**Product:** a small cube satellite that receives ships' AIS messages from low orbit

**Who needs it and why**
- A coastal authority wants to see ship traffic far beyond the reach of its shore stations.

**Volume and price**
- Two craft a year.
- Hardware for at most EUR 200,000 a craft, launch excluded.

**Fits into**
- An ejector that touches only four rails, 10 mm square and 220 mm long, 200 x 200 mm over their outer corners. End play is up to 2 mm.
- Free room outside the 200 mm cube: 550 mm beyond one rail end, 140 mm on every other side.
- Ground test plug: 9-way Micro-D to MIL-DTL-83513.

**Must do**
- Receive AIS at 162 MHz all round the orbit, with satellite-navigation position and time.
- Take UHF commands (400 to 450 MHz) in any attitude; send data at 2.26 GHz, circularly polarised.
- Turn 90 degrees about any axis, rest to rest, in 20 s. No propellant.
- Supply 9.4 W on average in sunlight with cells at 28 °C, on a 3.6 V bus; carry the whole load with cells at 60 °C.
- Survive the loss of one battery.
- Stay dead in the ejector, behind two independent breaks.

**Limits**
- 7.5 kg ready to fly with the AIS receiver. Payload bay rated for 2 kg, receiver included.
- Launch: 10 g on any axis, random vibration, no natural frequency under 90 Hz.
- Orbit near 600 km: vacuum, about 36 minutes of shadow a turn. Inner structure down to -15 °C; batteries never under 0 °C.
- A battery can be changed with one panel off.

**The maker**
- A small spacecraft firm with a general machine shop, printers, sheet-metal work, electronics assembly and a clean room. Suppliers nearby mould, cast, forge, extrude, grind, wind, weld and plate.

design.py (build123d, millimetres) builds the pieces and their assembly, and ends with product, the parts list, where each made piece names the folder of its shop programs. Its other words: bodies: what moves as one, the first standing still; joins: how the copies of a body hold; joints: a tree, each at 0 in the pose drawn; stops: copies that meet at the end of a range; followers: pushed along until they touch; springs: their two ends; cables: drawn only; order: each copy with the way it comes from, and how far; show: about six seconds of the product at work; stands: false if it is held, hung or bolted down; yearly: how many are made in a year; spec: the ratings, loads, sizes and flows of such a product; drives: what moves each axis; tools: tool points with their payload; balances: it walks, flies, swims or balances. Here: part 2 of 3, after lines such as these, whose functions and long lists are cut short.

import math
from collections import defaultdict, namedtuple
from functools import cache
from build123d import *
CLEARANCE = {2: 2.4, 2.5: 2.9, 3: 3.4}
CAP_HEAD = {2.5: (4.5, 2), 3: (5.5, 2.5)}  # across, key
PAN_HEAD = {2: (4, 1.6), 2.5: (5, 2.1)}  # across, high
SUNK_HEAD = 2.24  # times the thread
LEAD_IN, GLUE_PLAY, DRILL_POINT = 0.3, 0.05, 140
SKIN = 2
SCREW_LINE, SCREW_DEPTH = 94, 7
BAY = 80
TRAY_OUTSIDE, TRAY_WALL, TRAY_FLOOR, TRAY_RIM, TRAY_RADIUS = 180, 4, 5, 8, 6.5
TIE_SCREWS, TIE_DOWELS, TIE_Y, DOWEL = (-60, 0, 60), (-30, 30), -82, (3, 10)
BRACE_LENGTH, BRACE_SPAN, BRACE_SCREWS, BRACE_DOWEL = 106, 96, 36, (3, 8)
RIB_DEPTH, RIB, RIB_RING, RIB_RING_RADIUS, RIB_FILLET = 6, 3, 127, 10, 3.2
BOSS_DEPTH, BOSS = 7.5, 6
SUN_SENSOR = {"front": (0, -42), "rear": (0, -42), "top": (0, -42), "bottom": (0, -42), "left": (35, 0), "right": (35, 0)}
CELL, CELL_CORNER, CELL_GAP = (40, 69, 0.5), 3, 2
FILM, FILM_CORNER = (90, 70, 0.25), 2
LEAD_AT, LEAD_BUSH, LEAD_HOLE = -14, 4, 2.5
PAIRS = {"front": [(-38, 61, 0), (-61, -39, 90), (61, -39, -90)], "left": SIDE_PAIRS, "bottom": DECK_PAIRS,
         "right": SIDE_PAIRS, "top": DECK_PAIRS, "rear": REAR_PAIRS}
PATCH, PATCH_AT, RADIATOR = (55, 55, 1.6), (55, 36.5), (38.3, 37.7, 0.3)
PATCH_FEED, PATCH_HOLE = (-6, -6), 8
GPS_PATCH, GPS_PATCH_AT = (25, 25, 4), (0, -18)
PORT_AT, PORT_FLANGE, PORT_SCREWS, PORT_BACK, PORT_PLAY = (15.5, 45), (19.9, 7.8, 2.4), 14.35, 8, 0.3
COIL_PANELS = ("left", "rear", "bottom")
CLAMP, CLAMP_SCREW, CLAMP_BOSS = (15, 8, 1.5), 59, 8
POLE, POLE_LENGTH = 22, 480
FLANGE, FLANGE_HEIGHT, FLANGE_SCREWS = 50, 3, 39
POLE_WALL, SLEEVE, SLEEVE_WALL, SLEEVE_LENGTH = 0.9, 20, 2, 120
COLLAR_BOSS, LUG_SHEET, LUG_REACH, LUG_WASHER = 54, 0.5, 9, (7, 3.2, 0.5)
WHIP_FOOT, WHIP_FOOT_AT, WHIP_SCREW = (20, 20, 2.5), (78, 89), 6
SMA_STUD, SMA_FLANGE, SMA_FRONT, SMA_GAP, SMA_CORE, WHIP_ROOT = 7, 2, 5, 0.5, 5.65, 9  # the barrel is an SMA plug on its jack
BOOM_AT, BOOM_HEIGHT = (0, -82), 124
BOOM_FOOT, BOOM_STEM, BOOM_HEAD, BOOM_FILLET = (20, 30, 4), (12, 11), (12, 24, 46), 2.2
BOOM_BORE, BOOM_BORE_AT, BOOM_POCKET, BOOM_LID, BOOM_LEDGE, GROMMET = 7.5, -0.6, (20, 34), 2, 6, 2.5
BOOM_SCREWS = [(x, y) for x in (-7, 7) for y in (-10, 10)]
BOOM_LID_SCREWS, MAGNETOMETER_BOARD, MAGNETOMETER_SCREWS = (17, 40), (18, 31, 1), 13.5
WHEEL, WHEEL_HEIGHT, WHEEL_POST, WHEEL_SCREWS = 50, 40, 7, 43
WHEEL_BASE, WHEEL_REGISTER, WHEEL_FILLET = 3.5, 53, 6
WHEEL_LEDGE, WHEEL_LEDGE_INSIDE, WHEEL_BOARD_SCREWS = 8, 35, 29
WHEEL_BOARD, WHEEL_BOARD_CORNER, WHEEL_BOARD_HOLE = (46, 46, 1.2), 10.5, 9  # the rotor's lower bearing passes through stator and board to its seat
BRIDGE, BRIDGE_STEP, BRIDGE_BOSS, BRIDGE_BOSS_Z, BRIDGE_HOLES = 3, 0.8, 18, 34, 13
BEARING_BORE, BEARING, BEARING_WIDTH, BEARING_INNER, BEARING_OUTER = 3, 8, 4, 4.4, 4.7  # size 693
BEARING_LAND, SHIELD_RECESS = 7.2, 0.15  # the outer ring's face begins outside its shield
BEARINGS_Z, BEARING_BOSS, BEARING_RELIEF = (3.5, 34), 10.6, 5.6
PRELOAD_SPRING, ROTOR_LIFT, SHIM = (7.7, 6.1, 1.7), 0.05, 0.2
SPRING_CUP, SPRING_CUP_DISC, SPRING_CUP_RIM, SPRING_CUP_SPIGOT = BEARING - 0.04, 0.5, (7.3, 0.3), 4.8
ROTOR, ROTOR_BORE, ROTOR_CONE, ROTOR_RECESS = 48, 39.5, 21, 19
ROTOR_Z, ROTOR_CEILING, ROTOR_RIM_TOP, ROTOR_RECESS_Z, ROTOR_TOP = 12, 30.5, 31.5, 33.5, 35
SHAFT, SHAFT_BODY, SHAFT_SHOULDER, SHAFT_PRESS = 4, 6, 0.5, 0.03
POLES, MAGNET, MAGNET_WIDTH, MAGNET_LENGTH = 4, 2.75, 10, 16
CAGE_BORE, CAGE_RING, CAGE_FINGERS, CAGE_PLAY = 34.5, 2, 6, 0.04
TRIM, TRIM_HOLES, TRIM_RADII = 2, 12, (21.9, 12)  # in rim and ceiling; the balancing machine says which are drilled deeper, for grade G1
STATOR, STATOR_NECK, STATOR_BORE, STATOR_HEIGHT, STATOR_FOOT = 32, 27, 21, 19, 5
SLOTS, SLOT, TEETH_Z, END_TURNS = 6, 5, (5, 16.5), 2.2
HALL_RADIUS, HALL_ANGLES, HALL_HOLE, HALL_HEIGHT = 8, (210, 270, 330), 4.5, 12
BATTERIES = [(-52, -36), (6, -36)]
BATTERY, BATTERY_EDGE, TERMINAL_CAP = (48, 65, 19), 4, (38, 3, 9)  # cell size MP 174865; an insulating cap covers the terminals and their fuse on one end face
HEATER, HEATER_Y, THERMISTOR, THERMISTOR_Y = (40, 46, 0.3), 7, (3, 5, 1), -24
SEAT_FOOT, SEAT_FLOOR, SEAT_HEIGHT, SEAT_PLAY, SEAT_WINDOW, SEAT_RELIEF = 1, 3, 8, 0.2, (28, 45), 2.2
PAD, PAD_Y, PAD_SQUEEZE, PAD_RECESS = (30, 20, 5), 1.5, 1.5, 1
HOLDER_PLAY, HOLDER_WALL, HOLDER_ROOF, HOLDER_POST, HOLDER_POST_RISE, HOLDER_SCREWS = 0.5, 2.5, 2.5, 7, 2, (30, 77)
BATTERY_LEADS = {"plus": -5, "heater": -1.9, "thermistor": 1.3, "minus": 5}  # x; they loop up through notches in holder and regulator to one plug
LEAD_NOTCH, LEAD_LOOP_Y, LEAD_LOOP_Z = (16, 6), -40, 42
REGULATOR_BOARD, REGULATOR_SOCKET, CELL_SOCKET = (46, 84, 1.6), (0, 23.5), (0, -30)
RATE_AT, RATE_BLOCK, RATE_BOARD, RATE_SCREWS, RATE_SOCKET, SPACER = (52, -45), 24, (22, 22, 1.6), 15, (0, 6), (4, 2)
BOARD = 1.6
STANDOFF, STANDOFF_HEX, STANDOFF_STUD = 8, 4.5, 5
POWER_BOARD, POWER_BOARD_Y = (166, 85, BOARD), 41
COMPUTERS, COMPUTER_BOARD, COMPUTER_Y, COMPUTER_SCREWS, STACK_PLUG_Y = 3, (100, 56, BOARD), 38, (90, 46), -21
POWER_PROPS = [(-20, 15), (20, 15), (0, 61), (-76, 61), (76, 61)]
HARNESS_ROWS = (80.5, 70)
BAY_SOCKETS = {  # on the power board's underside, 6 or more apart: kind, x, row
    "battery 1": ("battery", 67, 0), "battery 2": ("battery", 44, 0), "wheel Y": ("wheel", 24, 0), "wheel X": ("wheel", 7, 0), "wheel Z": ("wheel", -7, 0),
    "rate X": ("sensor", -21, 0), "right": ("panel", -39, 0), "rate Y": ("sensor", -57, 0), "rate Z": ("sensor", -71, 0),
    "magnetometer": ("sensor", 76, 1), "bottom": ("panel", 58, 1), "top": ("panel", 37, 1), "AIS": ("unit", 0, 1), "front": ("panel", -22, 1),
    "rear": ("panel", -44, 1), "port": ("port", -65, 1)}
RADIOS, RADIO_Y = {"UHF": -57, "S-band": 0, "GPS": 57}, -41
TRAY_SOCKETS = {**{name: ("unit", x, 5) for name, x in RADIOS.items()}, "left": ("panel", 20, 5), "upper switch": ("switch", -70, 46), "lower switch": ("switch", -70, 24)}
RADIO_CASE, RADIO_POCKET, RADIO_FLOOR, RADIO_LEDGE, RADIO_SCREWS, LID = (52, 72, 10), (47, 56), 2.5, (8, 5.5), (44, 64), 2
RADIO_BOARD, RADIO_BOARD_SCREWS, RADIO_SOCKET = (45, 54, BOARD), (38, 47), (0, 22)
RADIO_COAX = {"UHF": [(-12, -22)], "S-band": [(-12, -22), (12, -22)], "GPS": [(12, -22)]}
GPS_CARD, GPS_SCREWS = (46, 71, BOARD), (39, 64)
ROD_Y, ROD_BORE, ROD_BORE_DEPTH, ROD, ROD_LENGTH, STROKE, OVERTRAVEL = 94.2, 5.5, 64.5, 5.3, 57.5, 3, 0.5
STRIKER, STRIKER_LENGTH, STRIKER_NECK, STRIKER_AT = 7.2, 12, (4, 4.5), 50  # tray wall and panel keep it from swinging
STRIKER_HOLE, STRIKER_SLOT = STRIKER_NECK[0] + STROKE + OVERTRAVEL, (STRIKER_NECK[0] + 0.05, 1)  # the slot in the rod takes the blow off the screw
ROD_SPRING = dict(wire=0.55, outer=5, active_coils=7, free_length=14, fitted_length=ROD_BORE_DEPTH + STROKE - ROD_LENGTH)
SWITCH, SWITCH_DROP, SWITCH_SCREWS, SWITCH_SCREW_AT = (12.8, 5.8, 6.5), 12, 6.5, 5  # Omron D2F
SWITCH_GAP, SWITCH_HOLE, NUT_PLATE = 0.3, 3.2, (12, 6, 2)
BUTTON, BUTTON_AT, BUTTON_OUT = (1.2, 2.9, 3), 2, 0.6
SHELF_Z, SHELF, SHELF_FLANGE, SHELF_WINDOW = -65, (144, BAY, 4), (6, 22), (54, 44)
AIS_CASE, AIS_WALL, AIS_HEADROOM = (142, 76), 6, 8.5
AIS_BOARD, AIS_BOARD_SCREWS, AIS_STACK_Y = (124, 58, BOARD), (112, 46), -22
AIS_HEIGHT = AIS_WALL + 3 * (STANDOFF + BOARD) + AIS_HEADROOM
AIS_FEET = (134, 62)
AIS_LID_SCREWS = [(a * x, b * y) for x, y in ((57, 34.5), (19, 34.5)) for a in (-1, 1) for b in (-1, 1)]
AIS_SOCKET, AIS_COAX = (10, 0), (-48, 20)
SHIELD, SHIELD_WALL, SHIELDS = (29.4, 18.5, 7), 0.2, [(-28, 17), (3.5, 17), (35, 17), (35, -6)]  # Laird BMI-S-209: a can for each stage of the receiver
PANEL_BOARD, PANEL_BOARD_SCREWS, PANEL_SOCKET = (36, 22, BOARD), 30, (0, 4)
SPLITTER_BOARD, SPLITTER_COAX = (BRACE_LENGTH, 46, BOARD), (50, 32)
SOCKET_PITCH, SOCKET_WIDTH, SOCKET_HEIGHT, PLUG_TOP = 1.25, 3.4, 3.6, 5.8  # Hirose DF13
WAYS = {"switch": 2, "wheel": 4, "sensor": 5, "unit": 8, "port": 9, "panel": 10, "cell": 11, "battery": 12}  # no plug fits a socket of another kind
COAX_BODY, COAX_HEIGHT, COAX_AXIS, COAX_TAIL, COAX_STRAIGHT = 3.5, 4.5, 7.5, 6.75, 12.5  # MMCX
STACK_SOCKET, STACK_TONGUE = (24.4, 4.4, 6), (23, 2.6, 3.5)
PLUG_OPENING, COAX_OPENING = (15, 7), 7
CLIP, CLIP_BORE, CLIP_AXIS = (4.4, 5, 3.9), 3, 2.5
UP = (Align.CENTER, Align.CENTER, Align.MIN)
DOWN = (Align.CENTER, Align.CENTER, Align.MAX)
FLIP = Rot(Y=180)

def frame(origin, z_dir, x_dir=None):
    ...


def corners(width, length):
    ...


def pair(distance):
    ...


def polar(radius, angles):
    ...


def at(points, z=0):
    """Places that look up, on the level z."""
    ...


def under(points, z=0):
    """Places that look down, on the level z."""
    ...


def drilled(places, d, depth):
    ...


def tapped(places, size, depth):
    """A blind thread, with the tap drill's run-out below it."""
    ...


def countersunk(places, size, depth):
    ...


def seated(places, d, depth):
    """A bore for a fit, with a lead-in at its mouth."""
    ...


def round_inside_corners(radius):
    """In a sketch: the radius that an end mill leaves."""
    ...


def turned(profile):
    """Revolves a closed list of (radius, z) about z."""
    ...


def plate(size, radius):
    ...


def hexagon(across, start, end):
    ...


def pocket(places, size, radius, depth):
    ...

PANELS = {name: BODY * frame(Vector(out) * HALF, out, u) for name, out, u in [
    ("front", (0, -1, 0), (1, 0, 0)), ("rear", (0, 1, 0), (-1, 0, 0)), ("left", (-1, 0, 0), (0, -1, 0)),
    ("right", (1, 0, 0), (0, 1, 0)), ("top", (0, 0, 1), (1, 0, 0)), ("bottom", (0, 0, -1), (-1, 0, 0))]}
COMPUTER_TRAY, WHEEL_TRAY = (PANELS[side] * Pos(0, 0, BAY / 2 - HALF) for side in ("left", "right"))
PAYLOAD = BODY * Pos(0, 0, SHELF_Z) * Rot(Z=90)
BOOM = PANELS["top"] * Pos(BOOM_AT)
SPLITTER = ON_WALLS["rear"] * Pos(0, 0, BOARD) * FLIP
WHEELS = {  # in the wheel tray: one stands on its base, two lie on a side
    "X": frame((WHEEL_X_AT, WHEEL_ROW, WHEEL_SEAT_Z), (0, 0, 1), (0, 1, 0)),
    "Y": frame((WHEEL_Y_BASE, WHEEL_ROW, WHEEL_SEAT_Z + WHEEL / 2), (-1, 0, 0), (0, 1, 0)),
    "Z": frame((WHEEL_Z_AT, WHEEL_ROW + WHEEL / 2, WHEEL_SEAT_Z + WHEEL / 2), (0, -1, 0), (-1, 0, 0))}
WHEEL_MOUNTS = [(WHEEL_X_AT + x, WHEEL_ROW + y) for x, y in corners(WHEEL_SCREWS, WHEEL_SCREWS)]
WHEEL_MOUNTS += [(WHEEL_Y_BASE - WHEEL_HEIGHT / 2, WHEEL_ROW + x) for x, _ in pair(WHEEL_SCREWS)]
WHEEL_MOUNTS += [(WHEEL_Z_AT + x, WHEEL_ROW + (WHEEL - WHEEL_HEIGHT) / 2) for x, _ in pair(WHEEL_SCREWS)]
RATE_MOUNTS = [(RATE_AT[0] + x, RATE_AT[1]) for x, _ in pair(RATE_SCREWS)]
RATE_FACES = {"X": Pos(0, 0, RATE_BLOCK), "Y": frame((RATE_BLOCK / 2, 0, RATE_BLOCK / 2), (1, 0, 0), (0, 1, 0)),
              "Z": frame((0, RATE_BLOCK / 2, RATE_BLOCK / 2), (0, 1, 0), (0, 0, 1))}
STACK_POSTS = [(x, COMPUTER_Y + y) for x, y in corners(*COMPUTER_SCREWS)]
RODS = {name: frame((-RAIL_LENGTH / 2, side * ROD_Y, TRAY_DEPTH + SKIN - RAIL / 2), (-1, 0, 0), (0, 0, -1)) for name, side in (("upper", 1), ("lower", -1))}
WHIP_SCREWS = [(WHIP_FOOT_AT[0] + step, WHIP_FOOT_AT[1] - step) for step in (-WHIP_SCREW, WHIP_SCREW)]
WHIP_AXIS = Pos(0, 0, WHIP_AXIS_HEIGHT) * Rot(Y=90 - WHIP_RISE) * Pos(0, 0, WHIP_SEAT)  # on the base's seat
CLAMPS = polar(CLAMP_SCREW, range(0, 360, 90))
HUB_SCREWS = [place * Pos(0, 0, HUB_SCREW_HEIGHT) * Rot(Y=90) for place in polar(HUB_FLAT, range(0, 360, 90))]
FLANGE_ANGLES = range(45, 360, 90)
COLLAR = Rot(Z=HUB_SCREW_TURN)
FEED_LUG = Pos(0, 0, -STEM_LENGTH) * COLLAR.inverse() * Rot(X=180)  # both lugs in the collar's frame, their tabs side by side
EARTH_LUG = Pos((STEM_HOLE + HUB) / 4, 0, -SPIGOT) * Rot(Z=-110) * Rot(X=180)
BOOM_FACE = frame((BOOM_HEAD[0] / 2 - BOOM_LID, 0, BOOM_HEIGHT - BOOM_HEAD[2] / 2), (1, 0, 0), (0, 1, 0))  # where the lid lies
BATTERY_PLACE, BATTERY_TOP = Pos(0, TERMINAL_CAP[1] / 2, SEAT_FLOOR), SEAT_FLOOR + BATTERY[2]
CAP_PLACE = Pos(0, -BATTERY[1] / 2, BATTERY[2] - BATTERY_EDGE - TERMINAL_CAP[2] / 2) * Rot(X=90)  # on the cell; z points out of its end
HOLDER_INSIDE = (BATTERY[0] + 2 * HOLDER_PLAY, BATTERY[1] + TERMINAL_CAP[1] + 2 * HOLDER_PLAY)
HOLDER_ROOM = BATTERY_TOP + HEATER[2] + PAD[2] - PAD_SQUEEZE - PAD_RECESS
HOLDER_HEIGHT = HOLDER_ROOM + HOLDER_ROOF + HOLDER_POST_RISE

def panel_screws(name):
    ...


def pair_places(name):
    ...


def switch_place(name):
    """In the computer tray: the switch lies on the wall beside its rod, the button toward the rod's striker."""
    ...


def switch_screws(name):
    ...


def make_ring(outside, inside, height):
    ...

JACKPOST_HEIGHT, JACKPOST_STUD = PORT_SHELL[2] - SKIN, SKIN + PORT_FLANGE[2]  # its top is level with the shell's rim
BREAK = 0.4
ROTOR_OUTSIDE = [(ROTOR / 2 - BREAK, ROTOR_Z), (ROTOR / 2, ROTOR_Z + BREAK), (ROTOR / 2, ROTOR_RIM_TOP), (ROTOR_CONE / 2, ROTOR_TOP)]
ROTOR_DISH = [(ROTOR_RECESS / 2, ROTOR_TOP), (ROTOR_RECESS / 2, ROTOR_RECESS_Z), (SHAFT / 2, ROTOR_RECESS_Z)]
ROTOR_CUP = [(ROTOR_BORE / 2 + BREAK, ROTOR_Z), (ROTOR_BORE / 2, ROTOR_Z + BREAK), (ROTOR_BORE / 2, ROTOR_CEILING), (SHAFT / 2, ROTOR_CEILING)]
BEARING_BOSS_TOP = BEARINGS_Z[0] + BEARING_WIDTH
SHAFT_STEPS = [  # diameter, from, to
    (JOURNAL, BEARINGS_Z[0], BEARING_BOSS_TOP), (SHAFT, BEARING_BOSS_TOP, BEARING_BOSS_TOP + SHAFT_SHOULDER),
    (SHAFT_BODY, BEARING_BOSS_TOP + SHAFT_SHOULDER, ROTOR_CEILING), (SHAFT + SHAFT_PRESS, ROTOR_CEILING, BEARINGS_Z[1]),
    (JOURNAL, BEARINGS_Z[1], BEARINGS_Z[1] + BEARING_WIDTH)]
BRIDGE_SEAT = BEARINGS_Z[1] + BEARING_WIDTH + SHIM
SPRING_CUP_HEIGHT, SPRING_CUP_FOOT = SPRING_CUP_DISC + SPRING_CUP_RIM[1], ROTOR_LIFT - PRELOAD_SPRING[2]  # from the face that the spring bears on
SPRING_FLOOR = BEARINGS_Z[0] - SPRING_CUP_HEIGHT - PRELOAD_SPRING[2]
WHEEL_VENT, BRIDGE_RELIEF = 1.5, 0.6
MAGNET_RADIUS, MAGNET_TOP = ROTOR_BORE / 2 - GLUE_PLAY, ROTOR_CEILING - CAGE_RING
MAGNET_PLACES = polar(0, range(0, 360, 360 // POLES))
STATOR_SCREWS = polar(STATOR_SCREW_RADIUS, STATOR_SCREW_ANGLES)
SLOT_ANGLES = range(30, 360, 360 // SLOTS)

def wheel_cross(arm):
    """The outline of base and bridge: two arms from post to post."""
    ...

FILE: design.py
@cache
def make_wheel_frame():
    top = WHEEL_HEIGHT - BRIDGE
    with BuildPart() as part:
        with BuildSketch() as posts:
            with GridLocations(WHEEL_SCREWS, WHEEL_SCREWS, 2, 2):
                Rectangle(WHEEL_POST, WHEEL_POST)
            RectangleRounded(WHEEL, WHEEL, WHEEL_POST / 2, mode=Mode.INTERSECT)
            Circle(WHEEL_REGISTER / 2, mode=Mode.SUBTRACT)
        extrude(amount=top)
        with BuildSketch():
            add([wheel_cross(WHEEL_POST), posts.sketch])
            round_inside_corners(WHEEL_FILLET)
        extrude(amount=WHEEL_LEDGE)
        with Locations((0, 0, WHEEL_BASE)):
            Cylinder(WHEEL_LEDGE_INSIDE / 2, WHEEL_LEDGE, align=UP, mode=Mode.SUBTRACT)
        Cylinder(BEARING_BOSS / 2, BEARING_BOSS_TOP, align=UP)
        seated([Pos(0, 0, BEARING_BOSS_TOP)], BEARING + 0.01, BEARING_BOSS_TOP - SPRING_FLOOR)
        drilled([Pos(0, 0, SPRING_FLOOR)], WHEEL_VENT, SPRING_FLOOR)
        drilled(at(corners(WHEEL_BOARD_SCREWS, WHEEL_BOARD_SCREWS), WHEEL_LEDGE), 2, WHEEL_LEDGE)
        tapped(at(corners(WHEEL_SCREWS, WHEEL_SCREWS), top) + under(corners(WHEEL_SCREWS, WHEEL_SCREWS)), 2.5, 6.5)
        drilled([frame((x, side * WHEEL / 2, WHEEL_HEIGHT / 2), (0, side, 0)) for x, _ in pair(WHEEL_SCREWS) for side in (-1, 1)], 2.5, WHEEL_POST)
    return part.part


@cache
def make_wheel_bridge():
    underside = WHEEL_HEIGHT - BRIDGE
    with BuildPart() as part:
        with BuildSketch(Plane.XY.offset(underside - BRIDGE_STEP)):
            add(wheel_cross(WHEEL_POST))
            Circle(WHEEL_REGISTER / 2 - 0.02, mode=Mode.INTERSECT)  # centres the bridge between the posts
        extrude(amount=BRIDGE_STEP)
        extrude(Pos(0, 0, underside) * wheel_cross(WHEEL_POST), BRIDGE)
        with Locations((0, 0, BRIDGE_BOSS_Z)):
            Cylinder(BRIDGE_BOSS / 2, WHEEL_HEIGHT - BRIDGE_BOSS_Z, align=UP)
        seat = BRIDGE_SEAT - BRIDGE_BOSS_Z
        seated(under([(0, 0)], BRIDGE_BOSS_Z), BEARING + 0.01, seat)
        for d, depth in ((BEARING_RELIEF, seat + BRIDGE_RELIEF), (WHEEL_VENT, WHEEL_HEIGHT)):
            drilled(under([(0, 0)], BRIDGE_BOSS_Z), d, depth)
        drilled([place * Pos(0, 0, WHEEL_HEIGHT) for place in polar(BRIDGE_HOLES / 2, range(0, 360, 90))], 2.5, WHEEL_HEIGHT - BRIDGE_BOSS_Z)
        countersunk(at(corners(WHEEL_SCREWS, WHEEL_SCREWS), WHEEL_HEIGHT), 2.5, BRIDGE)
    return part.part


@cache
def make_spring_cup():
    with BuildPart() as part:
        Cylinder(SPRING_CUP / 2, SPRING_CUP_HEIGHT, align=UP)
        Cylinder(SPRING_CUP_SPIGOT / 2, -SPRING_CUP_FOOT, align=DOWN)
        drilled([Pos(0, 0, SPRING_CUP_HEIGHT)], *SPRING_CUP_RIM)
        drilled([Pos(0, 0, SPRING_CUP_DISC)], WHEEL_VENT, SPRING_CUP_DISC - SPRING_CUP_FOOT)
    return part.part


@cache
def make_bearing_outer_ring():
    """With its two shields."""
    with BuildPart() as part:
        add(make_ring(BEARING, BEARING_OUTER, BEARING_WIDTH))
        drilled([Pos(0, 0, BEARING_WIDTH), Pos() * FLIP], BEARING_LAND, SHIELD_RECESS)
    return part.part


@cache
def make_rotor():
    with BuildPart() as part:
        turned(ROTOR_OUTSIDE + ROTOR_DISH + ROTOR_CUP[::-1])
        seated(under([(0, 0)], ROTOR_CEILING), SHAFT, ROTOR_TOP - ROTOR_CEILING)
        for radius, z in zip(TRIM_RADII, (ROTOR_Z, ROTOR_CEILING)):
            drilled([place * Pos(0, 0, z) * FLIP for place in polar(radius, range(0, 360, 360 // TRIM_HOLES))], TRIM, TRIM)
    return part.part


@cache
def make_wheel_shaft():
    with BuildPart() as part:
        for d, start, end in SHAFT_STEPS:
            with Locations((0, 0, start)):
                Cylinder(d / 2, end - start, align=UP)
        rims = part.edges().filter_by(GeomType.CIRCLE).group_by(Axis.Z)
        chamfer(rims[0] + rims[-1], LEAD_IN)
    return part.part


@cache
def make_magnet():
    with BuildPart() as part:
        with BuildSketch(Plane.XY.offset(MAGNET_TOP)):
            Circle(MAGNET_RADIUS)
            Circle(MAGNET_RADIUS - MAGNET, mode=Mode.SUBTRACT)
            Rectangle(ROTOR, MAGNET_WIDTH, align=(Align.MIN, Align.CENTER), mode=Mode.INTERSECT)
        extrude(amount=-MAGNET_LENGTH)
    return part.part


@cache
def make_magnet_cage():
    """Its slots space the magnets evenly, and its ring sets their depth."""
    with BuildPart() as part:
        with Locations((0, 0, MAGNET_TOP - CAGE_FINGERS)):
            add(make_ring(2 * MAGNET_RADIUS, CAGE_BORE, CAGE_FINGERS + CAGE_RING))
        with Locations((0, 0, MAGNET_TOP)), Locations(*MAGNET_PLACES):
            Box(ROTOR, MAGNET_WIDTH + CAGE_PLAY, CAGE_FINGERS, align=(Align.MIN, Align.CENTER, Align.MAX), mode=Mode.SUBTRACT)
    return part.part


@cache
def make_stator():
    with BuildPart() as part:
        Cylinder(STATOR_NECK / 2, STATOR_HEIGHT, align=UP)
        with BuildSketch(Plane.XY.offset(TEETH_Z[0])):
            Circle(STATOR / 2)
            with Locations(*polar(STATOR_NECK / 2 + SLOT, SLOT_ANGLES)):
                RectangleRounded(2 * SLOT, SLOT, 1.6, mode=Mode.SUBTRACT)
        extrude(amount=TEETH_Z[1] - TEETH_Z[0])
        drilled([Pos(0, 0, STATOR_HEIGHT)], STATOR_BORE, STATOR_HEIGHT - STATOR_FOOT)
        seated([Pos(0, 0, STATOR_FOOT)], WHEEL_BOARD_HOLE, STATOR_FOOT)
        drilled([place * FLIP for place in polar(HALL_RADIUS, HALL_ANGLES)], HALL_HOLE, STATOR_FOOT)
        drilled([place * FLIP for place in STATOR_SCREWS], 2, STATOR_FOOT)
    return part.part


@cache
def make_winding():
    """Three phases in six slots, with their end turns round the stator's necks."""
    with BuildPart() as part:
        with Locations((0, 0, TEETH_Z[0] - END_TURNS), (0, 0, TEETH_Z[1])):
            add(make_ring(STATOR - 0.6, STATOR_NECK + 0.1, END_TURNS))
        with BuildSketch(Plane.XY.offset(TEETH_Z[0])):
            with Locations(*polar(STATOR_NECK / 2 + 1.1, SLOT_ANGLES)):
                SlotOverall(SLOT - 0.8, 1.9, rotation=90)
        extrude(amount=TEETH_Z[1] - TEETH_Z[0])
    return part.part


@cache
def make_hall_switch():
    with BuildPart() as part:
        Box(0.4, 3, HALL_HEIGHT - 3, align=UP)
        with Locations((0, 0, HALL_HEIGHT)):
            Box(1.5, 4, 3, align=DOWN)
    return part.part


# ---------------------------------------------------------------- batteries, sensors and cases

@cache
def make_battery():
    with BuildPart() as part:
        Box(*BATTERY, align=UP)
        fillet(part.edges().filter_by(Axis.Y), BATTERY_EDGE)
        with Locations(CAP_PLACE):
            Box(TERMINAL_CAP[0], TERMINAL_CAP[2], TERMINAL_CAP[1], align=UP)
    return part.part


def pack_outline():
    """Of seat and holder, with an ear for each screw."""
    with BuildSketch() as outline:
        RectangleRounded(*[size + 2 * HOLDER_WALL for size in HOLDER_INSIDE], 3)
        with GridLocations(HOLDER_SCREWS[0], 0, 2, 1):
            SlotCenterToCenter(HOLDER_SCREWS[1], HOLDER_POST, rotation=90)
        round_inside_corners(RIB_FILLET)
    return outline.sketch


def cell_room(size, relief):
    """A milled pocket with reliefs for the cell's corners."""
    with BuildSketch() as room:
        Rectangle(*size)
        with GridLocations(*[side - 1.3 * relief for side in size], 2, 2):
            Circle(relief)
    return room.sketch


@cache
def make_battery_seat():
    with BuildPart() as part:
        extrude(Pos(0, 0, SEAT_FOOT) * pack_outline(), SEAT_HEIGHT - SEAT_FOOT)
        with GridLocations(*HOLDER_SCREWS, 2, 2):
            Cylinder(HOLDER_POST / 2, SEAT_FOOT, align=UP)
        extrude(BATTERY_PLACE * cell_room([size + 2 * SEAT_PLAY for size in BATTERY[:2]], SEAT_RELIEF), SEAT_HEIGHT, mode=Mode.SUBTRACT)
        pocket([BATTERY_PLACE], SEAT_WINDOW, TRAY_RADIUS, SEAT_FLOOR)
        drilled(at(corners(*HOLDER_SCREWS), SEAT_HEIGHT), CLEARANCE[3], SEAT_HEIGHT)
    return part.part


@cache
def make_battery_pad():
    with BuildPart() as part:
        plate(PAD, 4)
    return part.part


@cache
def make_battery_holder():
    """A cup over the cell. Four screws go through the regulator, its posts and the seat, so the pack lifts out with the side panel off."""
    with BuildPart() as part:
        extrude(Pos(0, 0, SEAT_HEIGHT) * pack_outline(), HOLDER_ROOM + HOLDER_ROOF - SEAT_HEIGHT)
        with Locations(*at(corners(*HOLDER_SCREWS), SEAT_HEIGHT)):
            Cylinder(HOLDER_POST / 2, HOLDER_HEIGHT - SEAT_HEIGHT, align=UP)
        extrude(cell_room(HOLDER_INSIDE, RIB_FILLET), HOLDER_ROOM, mode=Mode.SUBTRACT)
        pocket(under([(0, PAD_Y)], HOLDER_ROOM), [size + 0.4 for size in PAD], 4, PAD_RECESS)
        with Locations((0, -HOLDER_INSIDE[1] / 2)):
            Box(LEAD_NOTCH[0], 2 * LEAD_NOTCH[1], HOLDER_ROOM, align=UP, mode=Mode.SUBTRACT)
        drilled(under(corners(*HOLDER_SCREWS)), CLEARANCE[3], HOLDER_HEIGHT)
    return part.part


@cache
def make_rate_block():
    with BuildPart() as part:
        Box(RATE_BLOCK, RATE_BLOCK, RATE_BLOCK, align=UP)
        tapped(under(pair(RATE_SCREWS)), 2.5, 6)
        tapped([face * place for face in RATE_FACES.values() for place in at(pair(RATE_SCREWS))], 2, 5)
    return part.part


@cache
def make_radio_case():
    with BuildPart() as part:
        plate(RADIO_CASE, 3)
        pocket([Pos(0, 0, RADIO_CASE[2])], RADIO_POCKET, RIB_FILLET, RADIO_CASE[2] - RADIO_LEDGE[1])
        with BuildSketch(Plane.XY.offset(RADIO_FLOOR)) as floor:
            Rectangle(*RADIO_POCKET)
            with GridLocations(*RADIO_POCKET, 2, 2):
                Rectangle(2 * RADIO_LEDGE[0], 2 * RADIO_LEDGE[0], mode=Mode.SUBTRACT)
            fillet(floor.vertices(), RIB_FILLET)
        extrude(amount=RADIO_CASE[2], mode=Mode.SUBTRACT)
        drilled(at(corners(*RADIO_BOARD_SCREWS), RADIO_LEDGE[1]), 2, RADIO_LEDGE[1])
        drilled(at(corners(*RADIO_SCREWS), RADIO_CASE[2]), CLEARANCE[2.5], RADIO_CASE[2])
    return part.part


def lid(size, radius, screws, socket, coax):
    with BuildPart() as part:
        plate((*size[:2], LID), radius)
        pocket(at([socket], LID), PLUG_OPENING, 2, LID)
        drilled(at(coax, LID), COAX_OPENING, LID)
        drilled(at(screws, LID), CLEARANCE[2.5], LID)
    return part.part


@cache
def make_uhf_lid():
    return lid(RADIO_CASE, 3, corners(*RADIO_SCREWS), RADIO_SOCKET, RADIO_COAX["UHF"])


@cache
def make_s_band_lid():
    return lid(RADIO_CASE, 3, corners(*RADIO_SCREWS), RADIO_SOCKET, RADIO_COAX["S-band"])


@cache
def make_ais_lid():
    return lid(AIS_CASE, 4, AIS_LID_SCREWS, AIS_SOCKET, [AIS_COAX])


@cache
def make_ais_case():
    with BuildPart() as part:
        plate((*AIS_CASE, AIS_HEIGHT), 4)
        pocket([Pos(0, 0, AIS_HEIGHT)], [size - 2 * AIS_WALL for size in AIS_CASE], TRAY_RADIUS, AIS_HEIGHT - AIS_WALL)
        drilled(under(corners(*AIS_BOARD_SCREWS)), 2.5, AIS_WALL)
        tapped(at(AIS_LID_SCREWS, AIS_HEIGHT) + under(corners(*AIS_FEET)), 2.5, SCREW_DEPTH)
    return part.part


@cache
def make_shield_can():
    with BuildPart() as part:
        Box(*SHIELD, align=UP)
        offset(amount=-SHIELD_WALL, openings=part.faces().sort_by(Axis.Z)[0])
    return part.part


@cache
def make_gps_receiver():
    with BuildPart() as part:
        plate(GPS_CARD, 2)
        with Locations((0, 0, BOARD)):
            Box(38, 32, 3, align=UP)
        drilled(at(corners(*GPS_SCREWS), BOARD), CLEARANCE[2.5], BOARD)
    return part.part


# ---------------------------------------------------------------- separation switch

ROD_PROFILE = [(ROD / 2 - 0.8, STROKE), (ROD / 2, STROKE - 0.8), (ROD / 2, STROKE - ROD_LENGTH)]
STRIKER_PROFILE = [(STRIKER_NECK[0] / 2, 0), (STRIKER_NECK[0] / 2, STRIKER_NECK[1]), (STRIKER / 2 - BREAK, STRIKER_NECK[1]), (STRIKER / 2, STRIKER_NECK[1] + BREAK), (STRIKER / 2, STRIKER_LENGTH)]
STRIKER_BORE = 2.2
STRIKER_SEAT = Pos(ROD / 2 - STRIKER_SLOT[1], 0, -STRIKER_AT) * Rot(Y=90)  # on the rod


@cache
def make_separation_rod():
    with BuildPart() as part:
        turned([(0, STROKE - ROD_LENGTH), (0, STROKE), *ROD_PROFILE])
        with Locations(STRIKER_SEAT):
            Box(STRIKER_SLOT[0], ROD, ROD, align=UP, mode=Mode.SUBTRACT)
        drilled([STRIKER_SEAT], 2, ROD)
    return part.part


@cache
def make_striker():
    with BuildPart() as part:
        turned([(STRIKER_BORE / 2, STRIKER_LENGTH), (STRIKER_BORE / 2, 0), *STRIKER_PROFILE])
    return part.part


@cache
def make_switch_nut_plate():
    with BuildPart() as part:
        plate(NUT_PLATE, 1.5)
        drilled(at(pair(SWITCH_SCREWS), NUT_PLATE[2]), 2, NUT_PLATE[2])
    return part.part


@cache
def make_rod_spring():
    return make_ring(ROD_SPRING["outer"], ROD_SPRING["outer"] - 2 * ROD_SPRING["wire"], ROD_SPRING["fitted_length"])


@cache
def make_switch_body():
    with BuildPart() as part:
        Box(*SWITCH, align=DOWN)
        with Locations((0, 0, -SWITCH[2])), GridLocations(5.08, 0, 3, 1):
            Box(0.4, 1.8, 3.5, align=DOWN)
        with Locations((BUTTON_AT, 0)):
            Box(BUTTON[0] + 0.1, BUTTON[1] + 0.1, BUTTON[2], align=DOWN, mode=Mode.SUBTRACT)
        drilled([frame((x, SWITCH[1] / 2, -SWITCH_SCREW_AT), (0, 1, 0)) for x, _ in pair(SWITCH_SCREWS)], 2.1, SWITCH[1])
    return part.part


# ---------------------------------------------------------------- circuit boards, bare

def bare_board(size, screws, thread, radius=2):
    with BuildPart() as part:
        plate(size, radius)
        drilled(at(screws, size[2]), thread + 0.2, size[2])
    return part.part


POWER_SCREWS = [(x, y - POWER_BOARD_Y) for x, y in STACK_POSTS + POWER_PROPS]


@cache
def make_power_board():
    return bare_board(POWER_BOARD, POWER_SCREWS, 2.5, 4)


@cache
def make_computer_board():
    return bare_board(COMPUTER_BOARD, corners(*COMPUTER_SCREWS), 2.5)


@cache
def make_ais_board():
    return bare_board(AIS_BOARD, corners(*AIS_BOARD_SCREWS), 2.5, 4)


@cache
def make_radio_board():
    return bare_board(RADIO_BOARD, corners(*RADIO_BOARD_SCREWS), 2, 3)


@cache
def make_regulator_board():
    with BuildPart() as part:
        add(bare_board(REGULATOR_BOARD, corners(*HOLDER_SCREWS), 3))
        pocket([Pos(0, -REGULATOR_BOARD[1] / 2, BOARD)], (LEAD_NOTCH[0], 2 * LEAD_NOTCH[1]), 2, BOARD)
    return part.part


@cache
def make_panel_board():
    return bare_board(PANEL_BOARD, pair(PANEL_BOARD_SCREWS), 2, 1)


@cache
def make_splitter_board():
    return bare_board(SPLITTER_BOARD, corners(BRACE_SPAN, BRACE_SCREWS), 2.5)


@cache
def make_rate_board():
    return bare_board(RATE_BOARD, pair(RATE_SCREWS), 2)


@cache
def make_magnetometer_board():
    return bare_board(MAGNETOMETER_BOARD, pair(MAGNETOMETER_SCREWS), 2)


@cache
def make_wheel_board():
    with BuildPart() as part:
        with BuildSketch() as outline:
            Rectangle(*WHEEL_BOARD[:2])
            chamfer(outline.vertices(), WHEEL_BOARD_CORNER)
            Circle(WHEEL_BOARD_HOLE / 2, mode=Mode.SUBTRACT)
        extrude(amount=WHEEL_BOARD[2])
        drilled(under(corners(WHEEL_BOARD_SCREWS, WHEEL_BOARD_SCREWS)) + [place * FLIP for place in STATOR_SCREWS], 2.2, WHEEL_BOARD[2])
    return part.part


# ---------------------------------------------------------------- bought connectors and fasteners

def socket_length(ways):
    return SOCKET_PITCH * (ways - 1) + 2.9


def plug_body(ways, height, mode):
    """The plug's outline with its key, from the floor of the socket up."""
    with Locations((0, 0, 1)):
        Box(socket_length(ways) - 1, SOCKET_WIDTH - 1, height, align=UP, mode=mode)
    with Locations((0, SOCKET_WIDTH / 2 - 0.5, 1)):
        Box(2, 0.5, height, align=UP, mode=mode)


@cache
def make_socket(ways):
    with BuildPart() as part:
        Box(socket_length(ways), SOCKET_WIDTH, SOCKET_HEIGHT, align=UP)
        plug_body(ways, SOCKET_HEIGHT, Mode.SUBTRACT)
    return part.part


@cache
def make_plug(ways):
    with BuildPart() as part:
        plug_body(ways, PLUG_TOP - 1, Mode.ADD)
        with Locations((0, 0, PLUG_TOP)):
            Box(socket_length(ways), SOCKET_WIDTH - 1, 1, align=DOWN)
    return part.part


@cache
def make_coax_socket():
    with BuildPart() as part:
        Box(COAX_BODY, COAX_BODY, COAX_HEIGHT, align=UP)
        drilled([Pos(0, 0, COAX_HEIGHT)], 2.4, 3)
    return part.part


@cache
def make_coax_plug():
    with BuildPart() as part:
        with Locations((0, 0, COAX_AXIS)):
            Box(COAX_BODY, COAX_BODY, COAX_BODY)
            Cylinder(1.2, COAX_AXIS - COAX_HEIGHT + 3, align=DOWN)
            Cylinder(1.3, COAX_TAIL, rotation=(0, 90, 0), align=UP)
    return part.part


@cache
def make_straight_plug():
    with BuildPart() as part:
        with Locations((0, 0, COAX_HEIGHT)):
            Cylinder(COAX_BODY / 2, COAX_STRAIGHT - COAX_HEIGHT, align=UP)
            Cylinder(1.2, 3, align=DOWN)
    return part.part


@cache
def make_stack_socket():
    with BuildPart() as part:
        Box(*STACK_SOCKET, align=UP)
        with Locations((0, 0, STACK_SOCKET[2])):
            Box(*[size + 0.1 for size in STACK_TONGUE], align=DOWN, mode=Mode.SUBTRACT)
    return part.part


@cache
def make_stack_header():
    base = STANDOFF - STACK_SOCKET[2] - 0.2
    with BuildPart() as part:
        Box(*STACK_SOCKET[:2], base, align=DOWN)
        Box(*STACK_TONGUE[:2], base + STACK_TONGUE[2], align=DOWN)
    return part.part


@cache
def make_cable_clip():
    with BuildPart() as part:
        Box(*CLIP, align=UP)
        with Locations((0, 0, CLIP_AXIS)):
            Cylinder(CLIP_BORE / 2, CLIP[1], rotation=(90, 0, 0), mode=Mode.SUBTRACT)
            Box(CLIP_BORE / 2, *CLIP[1:], align=UP, mode=Mode.SUBTRACT)
    return part.part


@cache
def make_standoff():
    with BuildPart() as part:
        hexagon(STANDOFF_HEX, 0, STANDOFF)
        Cylinder(1.25, STANDOFF_STUD, align=DOWN)
        drilled([Pos(0, 0, STANDOFF)], 2.5, 6)
    return part.part


@cache
def make_dowel(d, length):
    with BuildPart() as part:
        Cylinder(d / 2, length, align=UP)
        chamfer(part.edges().filter_by(GeomType.CIRCLE), d / 10)
    return part.part


def key_socket(z, across, depth):
    with BuildSketch(Plane.XY.offset(z)) as outline:
        RegularPolygon(across / 2, 6, major_radius=False)
    extrude(outline.sketch, -depth, mode=Mode.SUBTRACT)


@cache
def make_cap_screw(size, length):
    head, key = CAP_HEAD[size]
    with BuildPart() as part:
        Cylinder(head / 2, size, align=UP)
        chamfer(part.edges().sort_by(Axis.Z)[-1], size / 10)
        Cylinder(size / 2, length, align=DOWN)
        key_socket(size, key, size / 2)
    return part.part


@cache
def make_sunk_screw(size, length):
    with BuildPart() as part:
        Cone(0, SUNK_HEAD * size / 2, SUNK_HEAD * size / 2, align=DOWN)
        Cylinder(size / 2, length, align=DOWN)
        key_socket(0, 0.6 * size, 0.4 * size)
    return part.part


@cache
def make_pan_screw(size, length):
    head, height = PAN_HEAD[size]
    with BuildPart() as part:
        Cylinder(head / 2, height, align=UP)
        chamfer(part.edges().sort_by(Axis.Z)[-1], height / 2)
        Cylinder(size / 2, length, align=DOWN)
        for turn in (0, 90):
            with Locations(Pos(0, 0, height) * Rot(Z=turn)):
                Box(size, size / 5, height / 2, align=DOWN, mode=Mode.SUBTRACT)
    return part.part


# ---------------------------------------------------------------- where each copy goes, and in which order

PLACES = defaultdict(list)  # piece: the places of its copies
ORDER, JOINS = [], []
BODIES = {"bus": []}
STEPS_OF = {}  # copy: the list of steps that puts it
SOCKETS = {}  # each cable's end: its plug, the plug's place and tail, and the socket
TAILS = {}  # where each cable leaves its plug: z points along the cable


def xyz(vector):
    return [round(value, 4) for value in vector]


def way(place, direction=(0, 0, 1)):
    return xyz((place * Pos(direction)).position - place.position)


def place_copy(piece, place):
    PLACES[piece].append(place)
    return f"{piece}-{len(PLACES[piece])}"


def fit(steps, piece, place, to=None, by="glue", side=(0, 0, 1), travel=70):
    """One copy comes in along its own z (or side), and is joined to another by glue, solder or a press."""
    name = place_copy(piece, place)
    steps.append({"put": [name], "from": way(place, side), "travel": travel})
    STEPS_OF[name] = steps
    if to:
        JOINS.append([name, to, by])
    return name


def fit_all(steps, piece, base, places, to=None, by="glue", side=(0, 0, 1), travel=70):
    """Copies that come in side by side."""
    names = [place_copy(piece, base * place) for place in places]
    steps.append({"put": names, "from": way(base * places[0], side), "travel": travel})
    JOINS.extend([name, to, by] for name in names if to)
    return names


def group(steps, name, place, side=(0, 0, 1), travel=70):
    """A sub-assembly that is built aside; gives the list for its steps."""
    own = []
    steps += [{"group": name, "steps": own}, {"put": ["@" + name], "from": way(place, side), "travel": travel}]
    return own


def add_socket(steps, label, kind, place, board, piece=None, side=(0, 0, 1)):
    socket = fit(steps, piece or f"Socket {WAYS[kind]} ways", place, board, "solder", side)
    SOCKETS[label] = f"Plug {WAYS[kind]} ways", place, Pos(0, 0, PLUG_TOP), socket


def add_jack(steps, label, place, board, turn=None):
    """turn: the way that the cable leaves an angled plug; without it the plug is straight."""
    jack = fit(steps, "Coax socket", place, board, "solder")
    if turn is None:
        SOCKETS[label] = "Straight coax plug", place, Pos(0, 0, COAX_STRAIGHT), jack
    else:
        SOCKETS[label] = "Coax plug", place * Rot(Z=turn), Pos(COAX_TAIL, 0, COAX_AXIS) * Rot(Y=90), jack


def plug_in(steps, *labels, travel=12):
    for label in labels:
        piece, place, tail, socket = SOCKETS[label]
        fit(steps, piece, place, socket, "press", travel=travel)  # held by its contacts and its friction lock or snap ring
        TAILS[label] = place * tail

def build_wheel(steps, axis):
    wheel = WHEEL_TRAY * WHEELS[axis]
    own = group(steps, f"wheel {axis}", WHEEL_TRAY)
    fit(own, "Wheel frame", wheel)
    fit(own, "Preload spring", wheel * Pos(0, 0, SPRING_FLOOR))
    fit(own, "Spring cup", wheel * Pos(0, 0, SPRING_FLOOR + PRELOAD_SPRING[2]))
    drive = group(own, f"driver {axis}", wheel)
    board = fit(drive, "Wheel board", wheel * Pos(0, 0, WHEEL_LEDGE))
    mouth = wheel * frame((WHEEL_BOARD[0] / 2 - 1 - SOCKET_HEIGHT, 0, WHEEL_LEDGE - SOCKET_WIDTH / 2), (1, 0, 0), (0, -1, 0))
    add_socket(drive, f"wheel {axis}", "wheel", mouth, board, "Angled socket", (0, 1, 0))
    top = wheel * Pos(0, 0, WHEEL_LEDGE + WHEEL_BOARD[2])
    fit_all(drive, "Hall switch", top, polar(HALL_RADIUS, HALL_ANGLES), board, "solder")
    wound = group(drive, f"stator {axis}", wheel)
    stator = fit(wound, "Stator", top)
    winding = place_copy("Winding", top)
    wound.append({"put": [winding], "in_place": "wound"})
    JOINS.append([winding, stator, "tie"])
    fit_all(drive, "Pan screw M2x6", wheel * Pos(0, 0, WHEEL_LEDGE), [place * FLIP for place in STATOR_SCREWS])
    fit_all(own, "Pan screw M2x6", top, at(corners(WHEEL_BOARD_SCREWS, WHEEL_BOARD_SCREWS)))
    spinning = group(own, f"rotor {axis}", wheel)
    rotor = fit(spinning, "Rotor", wheel)
    shaft = fit(spinning, "Wheel shaft", wheel, rotor, "press", side=(0, 0, -1))
    cage = fit(spinning, "Magnet cage", wheel, rotor, side=(0, 0, -1))
    magnets = fit_all(spinning, "Magnet", wheel, MAGNET_PLACES, rotor, side=(0, 0, -1))  # then the rotor is balanced on its journals, by its trim holes
    BODIES[f"rotor {axis}"] = [rotor, shaft, cage, *magnets]
    for z, end in zip(BEARINGS_Z, (-1, 1)):
        inner, outer = (place_copy(ring, wheel * Pos(0, 0, z)) for ring in ("Bearing inner ring", "Bearing outer ring"))
        spinning.append({"put": [inner, outer], "from": way(wheel, (0, 0, end)), "travel": 20})
        JOINS.append([inner, shaft, "press"])
        BODIES[f"rotor {axis}"].append(inner)
    fit(own, "Bearing shim", wheel * Pos(0, 0, BRIDGE_SEAT - SHIM))
    fit(own, "Wheel bridge", wheel)
    fit_all(own, "Sunk screw M2.5x8", wheel, at(corners(WHEEL_SCREWS, WHEEL_SCREWS), WHEEL_HEIGHT))
    plug_in(own, f"wheel {axis}")
    return {"joint": f"wheel {axis}", "by": [winding, rotor], "rated": 0.002, "peak": 0.002, "speed": 5600 * 6, "brake": False}


def build_wheel_tray(steps):
    floor = WHEEL_TRAY * Pos(0, 0, TRAY_FLOOR)
    fit(steps, "Wheel tray", WHEEL_TRAY)
    for axis, mounts in zip(WHEELS, (WHEEL_MOUNTS[:4], WHEEL_MOUNTS[4:6], WHEEL_MOUNTS[6:])):
        DRIVES.append(build_wheel(steps, axis))
        fit_all(steps, "Sunk screw M2.5x8", WHEEL_TRAY, under(mounts))
    for number, spot in enumerate(BATTERIES, 1):
        base = floor * Pos(spot)
        pack = group(steps, f"cell {number}", base)
        seat = fit(pack, "Battery seat", base)
        cell = fit(pack, "Battery", base * BATTERY_PLACE, seat)
        fit(pack, "Thermistor", base * Pos(BATTERY_LEADS["thermistor"], THERMISTOR_Y, BATTERY_TOP), cell)
        heater = fit(pack, "Heater", base * Pos(0, HEATER_Y, BATTERY_TOP), cell)
        fit(pack, "Battery pad", base * Pos(0, PAD_Y, BATTERY_TOP + HEATER[2]), heater)
        fit(steps, "Battery holder", base)
        regulator = group(steps, f"regulator {number}", base)
        board = fit(regulator, "Regulator board", base * Pos(0, 0, HOLDER_HEIGHT))
        top = base * Pos(0, 0, HOLDER_HEIGHT + BOARD)
        add_socket(regulator, f"battery {number}", "battery", top * Pos(REGULATOR_SOCKET), board)
        add_socket(regulator, f"cell {number}", "cell", top * Pos(CELL_SOCKET), board)
        fit_all(steps, "Cap screw M3x35", top, at(corners(*HOLDER_SCREWS)))
        plug_in(steps, f"battery {number}", travel=30)
    block = floor * Pos(RATE_AT)
    unit = group(steps, "rate sensors", block)
    fit(unit, "Rate block", block)
    for axis, face in RATE_FACES.items():
        fit_all(unit, "Spacer", block * face, at(pair(RATE_SCREWS)))
        board = fit(unit, "Rate board", block * face * Pos(0, 0, SPACER[1]))
        top = block * face * Pos(0, 0, SPACER[1] + BOARD)
        add_socket(unit, f"rate {axis}", "sensor", top * Pos(RATE_SOCKET), board)
        fit_all(unit, "Pan screw M2x8", top, at(pair(RATE_SCREWS)))
        plug_in(unit, f"rate {axis}")
    fit_all(steps, "Sunk screw M2.5x10", WHEEL_TRAY, under(RATE_MOUNTS))


def stack_board(steps, piece, place, plug_y, socket=True, header=True):
    """A board with its stacking connectors; gives the board's name and its own steps."""
    own = group(steps, f"{piece} {len(PLACES[piece]) + 1}", place)
    board = fit(own, piece, place)
    if socket:
        fit(own, "Stack socket", place * Pos(0, plug_y, BOARD), board, "solder")
    if header:
        fit(own, "Stack header", place * Pos(0, plug_y), board, "solder", side=(0, 0, -1))
    return board, own


def build_radio(steps, name):
    base = COMPUTER_TRAY * Pos(RADIOS[name], RADIO_Y, TRAY_FLOOR)
    if name == "GPS":
        fit_all(steps, "Standoff", base, at(corners(*GPS_SCREWS)))
        piece, height = "GPS receiver", STANDOFF
    else:
        fit(steps, "Radio case", base)
        piece, height = f"{name} board", RADIO_LEDGE[1]
    top = base * Pos(0, 0, height + BOARD)
    own = group(steps, f"{name} radio", base)
    board = fit(own, piece, base * Pos(0, 0, height))
    add_socket(own, name, "unit", top * Pos(RADIO_SOCKET), board)
    for number, (spot, turn) in enumerate(zip(RADIO_COAX[name], (90,) if name == "GPS" else (180, -90)), 1):
        add_jack(own, f"{name} coax {number}", top * Pos(spot), board, turn)
    if name == "GPS":
        fit_all(steps, "Pan screw M2.5x6", top, at(corners(*GPS_SCREWS)))
    else:
        fit_all(steps, "Pan screw M2x6", top, at(corners(*RADIO_BOARD_SCREWS)))
        fit(steps, f"{name} lid", base * Pos(0, 0, RADIO_CASE[2]))
        fit_all(steps, "Cap screw M2.5x16", base, at(corners(*RADIO_SCREWS), RADIO_CASE[2] + LID))
    plug_in(steps, name, travel=50)


def build_separation_switch(steps, name):
    rod_place, switch = COMPUTER_TRAY * RODS[name], COMPUTER_TRAY * switch_place(name)
    spring = fit(steps, "Rod spring", rod_place * Pos(0, 0, -ROD_BORE_DEPTH))
    rod = fit(steps, "Separation rod", rod_place)
    striker = fit(steps, "Striker", rod_place * STRIKER_SEAT)
    screw = fit(steps, "Pan screw M2x16", rod_place * STRIKER_SEAT * Pos(0, 0, STRIKER_LENGTH))
    case = place_copy("Switch body", switch)
    button = place_copy("Switch button", switch * Pos(BUTTON_AT, 0, SWITCH_GAP - BUTTON[2]))
    screws = [place * Pos(0, 0, SWITCH[1]) for place in switch_screws(name)]
    steps.append({"put": [case, button], "from": way(COMPUTER_TRAY * screws[0]), "travel": 20})
    fit(steps, "Switch nut plate", COMPUTER_TRAY * frame((screws[0].position + screws[1].position) / 2, way(screws[0], (0, 0, -1)), (0, 0, 1)) * Pos(0, 0, SWITCH[1] + TRAY_WALL), travel=20)
    fit_all(steps, "Pan screw M2x12", COMPUTER_TRAY, screws)
    BODIES[f"{name} rod"], BODIES[f"{name} button"] = [rod, striker, screw], [button]
    inward = way(rod_place, (0, 0, -1))
    JOINTS.append({"name": f"{name} rod", "type": "slide", "on": "bus", "moves": f"{name} rod", "at": xyz(rod_place.position), "axis": inward, "range": [0, STROKE + OVERTRAVEL]})
    JOINTS.append({"name": f"{name} button", "type": "slide", "on": "bus", "moves": f"{name} button", "at": xyz((switch * Pos(BUTTON_AT, 0)).position), "axis": inward, "range": [0, BUTTON_OUT]})
    STOPS.extend({"joint": f"{name} rod", "at": end, "between": [striker, "Computer tray-1"]} for end in (0, STROKE + OVERTRAVEL))
    FOLLOWERS.append({"joint": f"{name} button", "between": [button, striker], "toward": 1})
    SPRINGS.append({"copy": spring, "from": ["bus", xyz((rod_place * Pos(0, 0, -ROD_BORE_DEPTH)).position)], "to": [f"{name} rod", xyz((rod_place * Pos(0, 0, STROKE - ROD_LENGTH)).position)]})


def build_computer_tray(steps):
    floor = COMPUTER_TRAY * Pos(0, 0, TRAY_FLOOR)
    fit(steps, "Computer tray", COMPUTER_TRAY)
    for name in RODS:
        build_separation_switch(steps, name)
    for name in RADIOS:
        build_radio(steps, name)
    fit_all(steps, "Standoff", floor, at(STACK_POSTS + POWER_PROPS))
    level = floor * Pos(0, 0, STANDOFF)
    board, own = stack_board(steps, "Power board", level * Pos(0, POWER_BOARD_Y), COMPUTER_Y + STACK_PLUG_Y - POWER_BOARD_Y, header=False)
    for name, (kind, x, row) in BAY_SOCKETS.items():
        add_socket(own, f"power {name}", kind, level * Pos(x, HARNESS_ROWS[row]) * FLIP, board)
    for name, (kind, x, y) in TRAY_SOCKETS.items():
        add_socket(own, f"power {name}", kind, level * Pos(x, y, BOARD), board)
    fit_all(steps, "Pan screw M2.5x6", level, at(POWER_PROPS, BOARD))
    plug_in(steps, *[f"power {name}" for name in TRAY_SOCKETS], travel=50)
    for _ in range(COMPUTERS):
        fit_all(steps, "Standoff", level, at(STACK_POSTS, BOARD))
        level *= Pos(0, 0, BOARD + STANDOFF)
        stack_board(steps, "Computer board", level * Pos(0, COMPUTER_Y), STACK_PLUG_Y)
    fit_all(steps, "Pan screw M2.5x6", level, at(STACK_POSTS, BOARD))


def build_payload(steps):
    support = fit(steps, "Payload support", PAYLOAD)
    for side in (-1, 1):
        fit_all(steps, "Dowel", PAYLOAD, [frame((x, side * (BAY / 2 - SHELF_FLANGE[0]), TIE_Y - SHELF_Z), (0, side, 0)) for x in TIE_DOWELS], support, "press")
    own = group(steps, "AIS receiver", PAYLOAD)
    fit(own, "AIS case", PAYLOAD)
    level = PAYLOAD * Pos(0, 0, AIS_WALL)
    for number, piece in enumerate(("AIS supply board", "AIS logic board", "AIS radio board")):
        fit_all(own, "Standoff", level, at(corners(*AIS_BOARD_SCREWS)))
        board, parts = stack_board(own, piece, level * Pos(0, 0, STANDOFF), AIS_STACK_Y, socket=number < 2, header=number > 0)
        level *= Pos(0, 0, STANDOFF + BOARD)
    add_socket(parts, "AIS", "unit", level * Pos(AIS_SOCKET), board)
    add_jack(parts, "AIS coax", level * Pos(AIS_COAX), board)
    fit_all(parts, "Shield can", level, at(SHIELDS), board, "solder")
    fit_all(own, "Pan screw M2.5x6", level, at(corners(*AIS_BOARD_SCREWS)))
    plug_in(own, "AIS")  # its lead is then threaded through the lid
    fit(own, "AIS lid", PAYLOAD * Pos(0, 0, AIS_HEIGHT))
    fit_all(own, "Cap screw M2.5x8", PAYLOAD, at(AIS_LID_SCREWS, AIS_HEIGHT + LID))
    fit_all(steps, "Cap screw M2.5x10", PAYLOAD, under(corners(*AIS_FEET), -SHELF[2]))


def build_brace(steps, piece, place, size, screws):
    own = group(steps, piece.lower(), place)
    host = fit(own, piece, place)
    fit_all(own, "Short dowel", place, at(pair(BRACE_SPAN), size[2] - BRACE_DOWEL[1]), host, "press")
    fit_all(steps, "Sunk screw M2.5x8", place, at(corners(BRACE_SPAN, screws), size[2]))


def build_splitter(steps):
    """Its leads are plugged in while it is held just behind the bay."""
    own = group(steps, "splitter", SPLITTER, side=(0, 0, -1))
    board = fit(own, "Splitter board", SPLITTER)
    add_jack(own, "splitter", SPLITTER * Pos(0, 0, BOARD), board, 180)
    labels = {f"splitter {'right' if x > 0 else 'left'} {'top' if y > 0 else 'bottom'}": (x, y) for x, y in corners(*SPLITTER_COAX)}
    for label, spot in labels.items():
        add_jack(own, label, SPLITTER * Pos(*spot, BOARD), board)
    plug_in(own, "splitter", *labels)
    fit_all(steps, "Pan screw M2.5x6", SPLITTER, under(corners(BRACE_SPAN, BRACE_SCREWS)))


def panel_board_place(name):
    return PANELS[name] * Pos(*SUN_SENSOR[name], -BOSS_DEPTH) * FLIP


def build_cells(steps, name, skin):
    for (u, v, turn), place in zip(PAIRS[name], pair_places(name)):
        place = PANELS[name] * place
        notched = (1 if turn > 0 else -1) * (name == "front")  # the side of the cell that a screw passes
        fit(steps, "Lead bush", place * Pos(0, LEAD_AT, -SKIN), skin)
        film = fit(steps, "Notched film" if notched else "Cell film", place, skin)
        # from plus to minus: tab, back of the left cell, its front, interconnect, back of the right cell, its front, tab. All are welded to the cells too
        fit(steps, "Plus tab", place * Pos(0, 0, FILM[2]), film)
        for side, tab in ((-1, "Interconnect"), (1, "Minus tab")):
            piece = {-1: "Left notched cell", 1: "Right notched cell"}[side] if side == notched else "Solar cell"
            fit(steps, piece, place * Pos(side * (CELL[0] + CELL_GAP) / 2, 0, FILM[2]) * Rot(Z=90 - 90 * side), film)
            fit(steps, tab, place * Pos(0, 0, FILM[2]), film)


def build_monopole(steps):
    """Built and tested on the bench with its lead, and put through the closed front."""
    base = PANELS["front"] * COLLAR
    own = group(steps, "antenna", base)
    collar = fit(own, "Collar", base)
    cup = fit(own, "Pole insulator", base, collar)
    pole = group(own, "monopole", base)
    tube = fit(pole, "Monopole", base)
    sleeve = fit(pole, "Root sleeve", base, tube, side=(0, 0, -1), travel=SLEEVE_LENGTH + 10)  # sleeve and plug with silver epoxy, which carries the feed into the tube
    plug = fit(pole, "Root plug", base, sleeve, side=(0, 0, -1))
    fit(pole, "Tip plug", base * Pos(0, 0, POLE_LENGTH - 0.5) * FLIP, tube, side=(0, 0, -1))
    JOINS.extend([name, cup, "glue"] for name in (tube, plug))
    for place in HUB_SCREWS:
        fit(own, "Hub screw", base * place, travel=12)
    fit(own, "Feed lug", base * FEED_LUG)
    fit(own, "Spring washer", base * FEED_LUG * Pos(0, 0, LUG_SHEET))
    fit(own, "Cap screw M3x8", base * FEED_LUG * Pos(0, 0, LUG_SHEET + LUG_WASHER[2]))
    fit(own, "Earth lug", base * EARTH_LUG)
    fit(own, "Pan screw M2x3", base * EARTH_LUG * Pos(0, 0, LUG_SHEET))
    fit_all(steps, "Sunk screw M2.5x16", base * Pos(0, 0, FLANGE_HEIGHT), polar(FLANGE_SCREWS / 2, FLANGE_ANGLES))


def build_boom(steps):
    own = group(steps, "boom", BOOM)
    face = BOOM * BOOM_FACE
    ledge = face * Pos(0, 0, BOOM_LID - BOOM_HEAD[0] / 2)
    fit(own, "Boom", BOOM)
    fit(own, "Magnetometer board", ledge)
    fit_all(own, "Pan screw M2x4", ledge, at(pair(MAGNETOMETER_SCREWS), MAGNETOMETER_BOARD[2]))
    fit(own, "Boom lid", face)
    fit_all(own, "Sunk screw M2x6", face, at(corners(*BOOM_LID_SCREWS), BOOM_LID))
    fit_all(steps, "Pan screw M2.5x6", BOOM, under(BOOM_SCREWS, -SKIN))


def build_panel(steps, name):
    face = PANELS[name]
    inside = face * Pos(0, 0, -SKIN) * FLIP
    skin = fit(steps, "Side panel" if name in ("left", "right") else f"{name.capitalize()} panel", face)
    build_cells(steps, name, skin)
    if name in COIL_PANELS:
        fit(steps, "Coil", inside, skin)
        fit_all(steps, "Coil clamp", inside * Pos(0, 0, RIB_DEPTH - SKIN), CLAMPS)
        fit_all(steps, "Pan screw M2x4", inside * Pos(0, 0, RIB_DEPTH - SKIN + CLAMP[2]), CLAMPS)
    place = panel_board_place(name)
    own = group(steps, f"{name} panel board", place)
    board = fit(own, "Panel board", place)
    fit(own, "Sun sensor", place * FLIP, board, "solder")
    add_socket(own, name, "panel", place * Pos(*PANEL_SOCKET, BOARD), board)
    fit_all(steps, "Pan screw M2x6", place, at(pair(PANEL_BOARD_SCREWS), BOARD))
    if name in ("top", "bottom"):
        place = face * Pos(PATCH_AT)
        own = group(steps, f"{name} patch", face)
        board = fit(own, "Patch board", place)
        fit(own, "Patch radiator", place * Pos(0, 0, PATCH[2]), board, "solder")
        add_jack(own, f"{name} patch", place * Pos(PATCH_FEED) * FLIP, board, 0 if name == "top" else -90)
        JOINS.append([board, skin, "glue"])
        plug_in(steps, f"{name} patch")
    if name == "top":
        fit_all(steps, "Grommet", face, at([BOOM_AT, GPS_PATCH_AT], -SKIN), skin)  # split, and closed round the cable once its plug is through
        fit(steps, "GPS patch", face * Pos(GPS_PATCH_AT), skin)
        build_boom(steps)
        port = face * Pos(*PORT_AT, -SKIN) * FLIP
        fit(steps, "Test port", port)
        fit_all(steps, "Jackpost", face * Pos(PORT_AT), at(pair(PORT_SCREWS)))
        TAILS["port"] = port * Pos(0, 0, PORT_BACK)
    plug_in(steps, name)


def close_face(steps, name):
    build_panel(group(steps, f"{name} panel", PANELS[name]), name)
    fit_all(steps, "Cap screw M2.5x8", PANELS[name], at(panel_screws(name)))


def whip_base_place(name, side):
    return PANELS[name] * Pos(side * WHIP_FOOT_AT[0], WHIP_FOOT_AT[1]) * Rot(Z=90 - 45 * side)


def build_whip_base(steps, name, side):
    """The jack's lead, whose straight plug passes the base's bore, is threaded through the skin before the base is screwed down."""
    base = whip_base_place(name, side)
    label = f"whip {'right' if base.position.X > 0 else 'left'} {name}"
    own = group(steps, f"base of {label}", base)
    fit(own, "Whip base", base)
    fit(own, "Whip jack", base * WHIP_AXIS)
    fit_all(steps, "Cap screw M2.5x10", PANELS[name], at([(side * u, v) for u, v in WHIP_SCREWS], WHIP_FOOT[2]))
    TAILS[label] = base * WHIP_AXIS * Pos(0, 0, -SMA_STUD) * FLIP


def build_whip(steps, name, side):
    seat = whip_base_place(name, side) * WHIP_AXIS
    own = group(steps, f"whip {len(PLACES['Whip']) + 1}", seat, travel=30)
    plug = fit(own, "Whip plug", seat)
    fit(own, "Whip", seat * Pos(0, 0, WHIP_ROOT), plug)  # potted in the plug's contact with silver epoxy


def build_arming_plug(steps):
    """It goes on last, once the ejector holds the rods in."""
    seat = PANELS["top"] * Pos(*PORT_AT, JACKPOST_HEIGHT)
    fit(steps, "Arming plug", seat)
    fit_all(steps, "Jackscrew", seat, at(pair(PORT_SCREWS), PORT_FLANGE[2]))


DRIVES, JOINTS, STOPS, FOLLOWERS, SPRINGS = [], [], [], [], []
build_payload(ORDER)
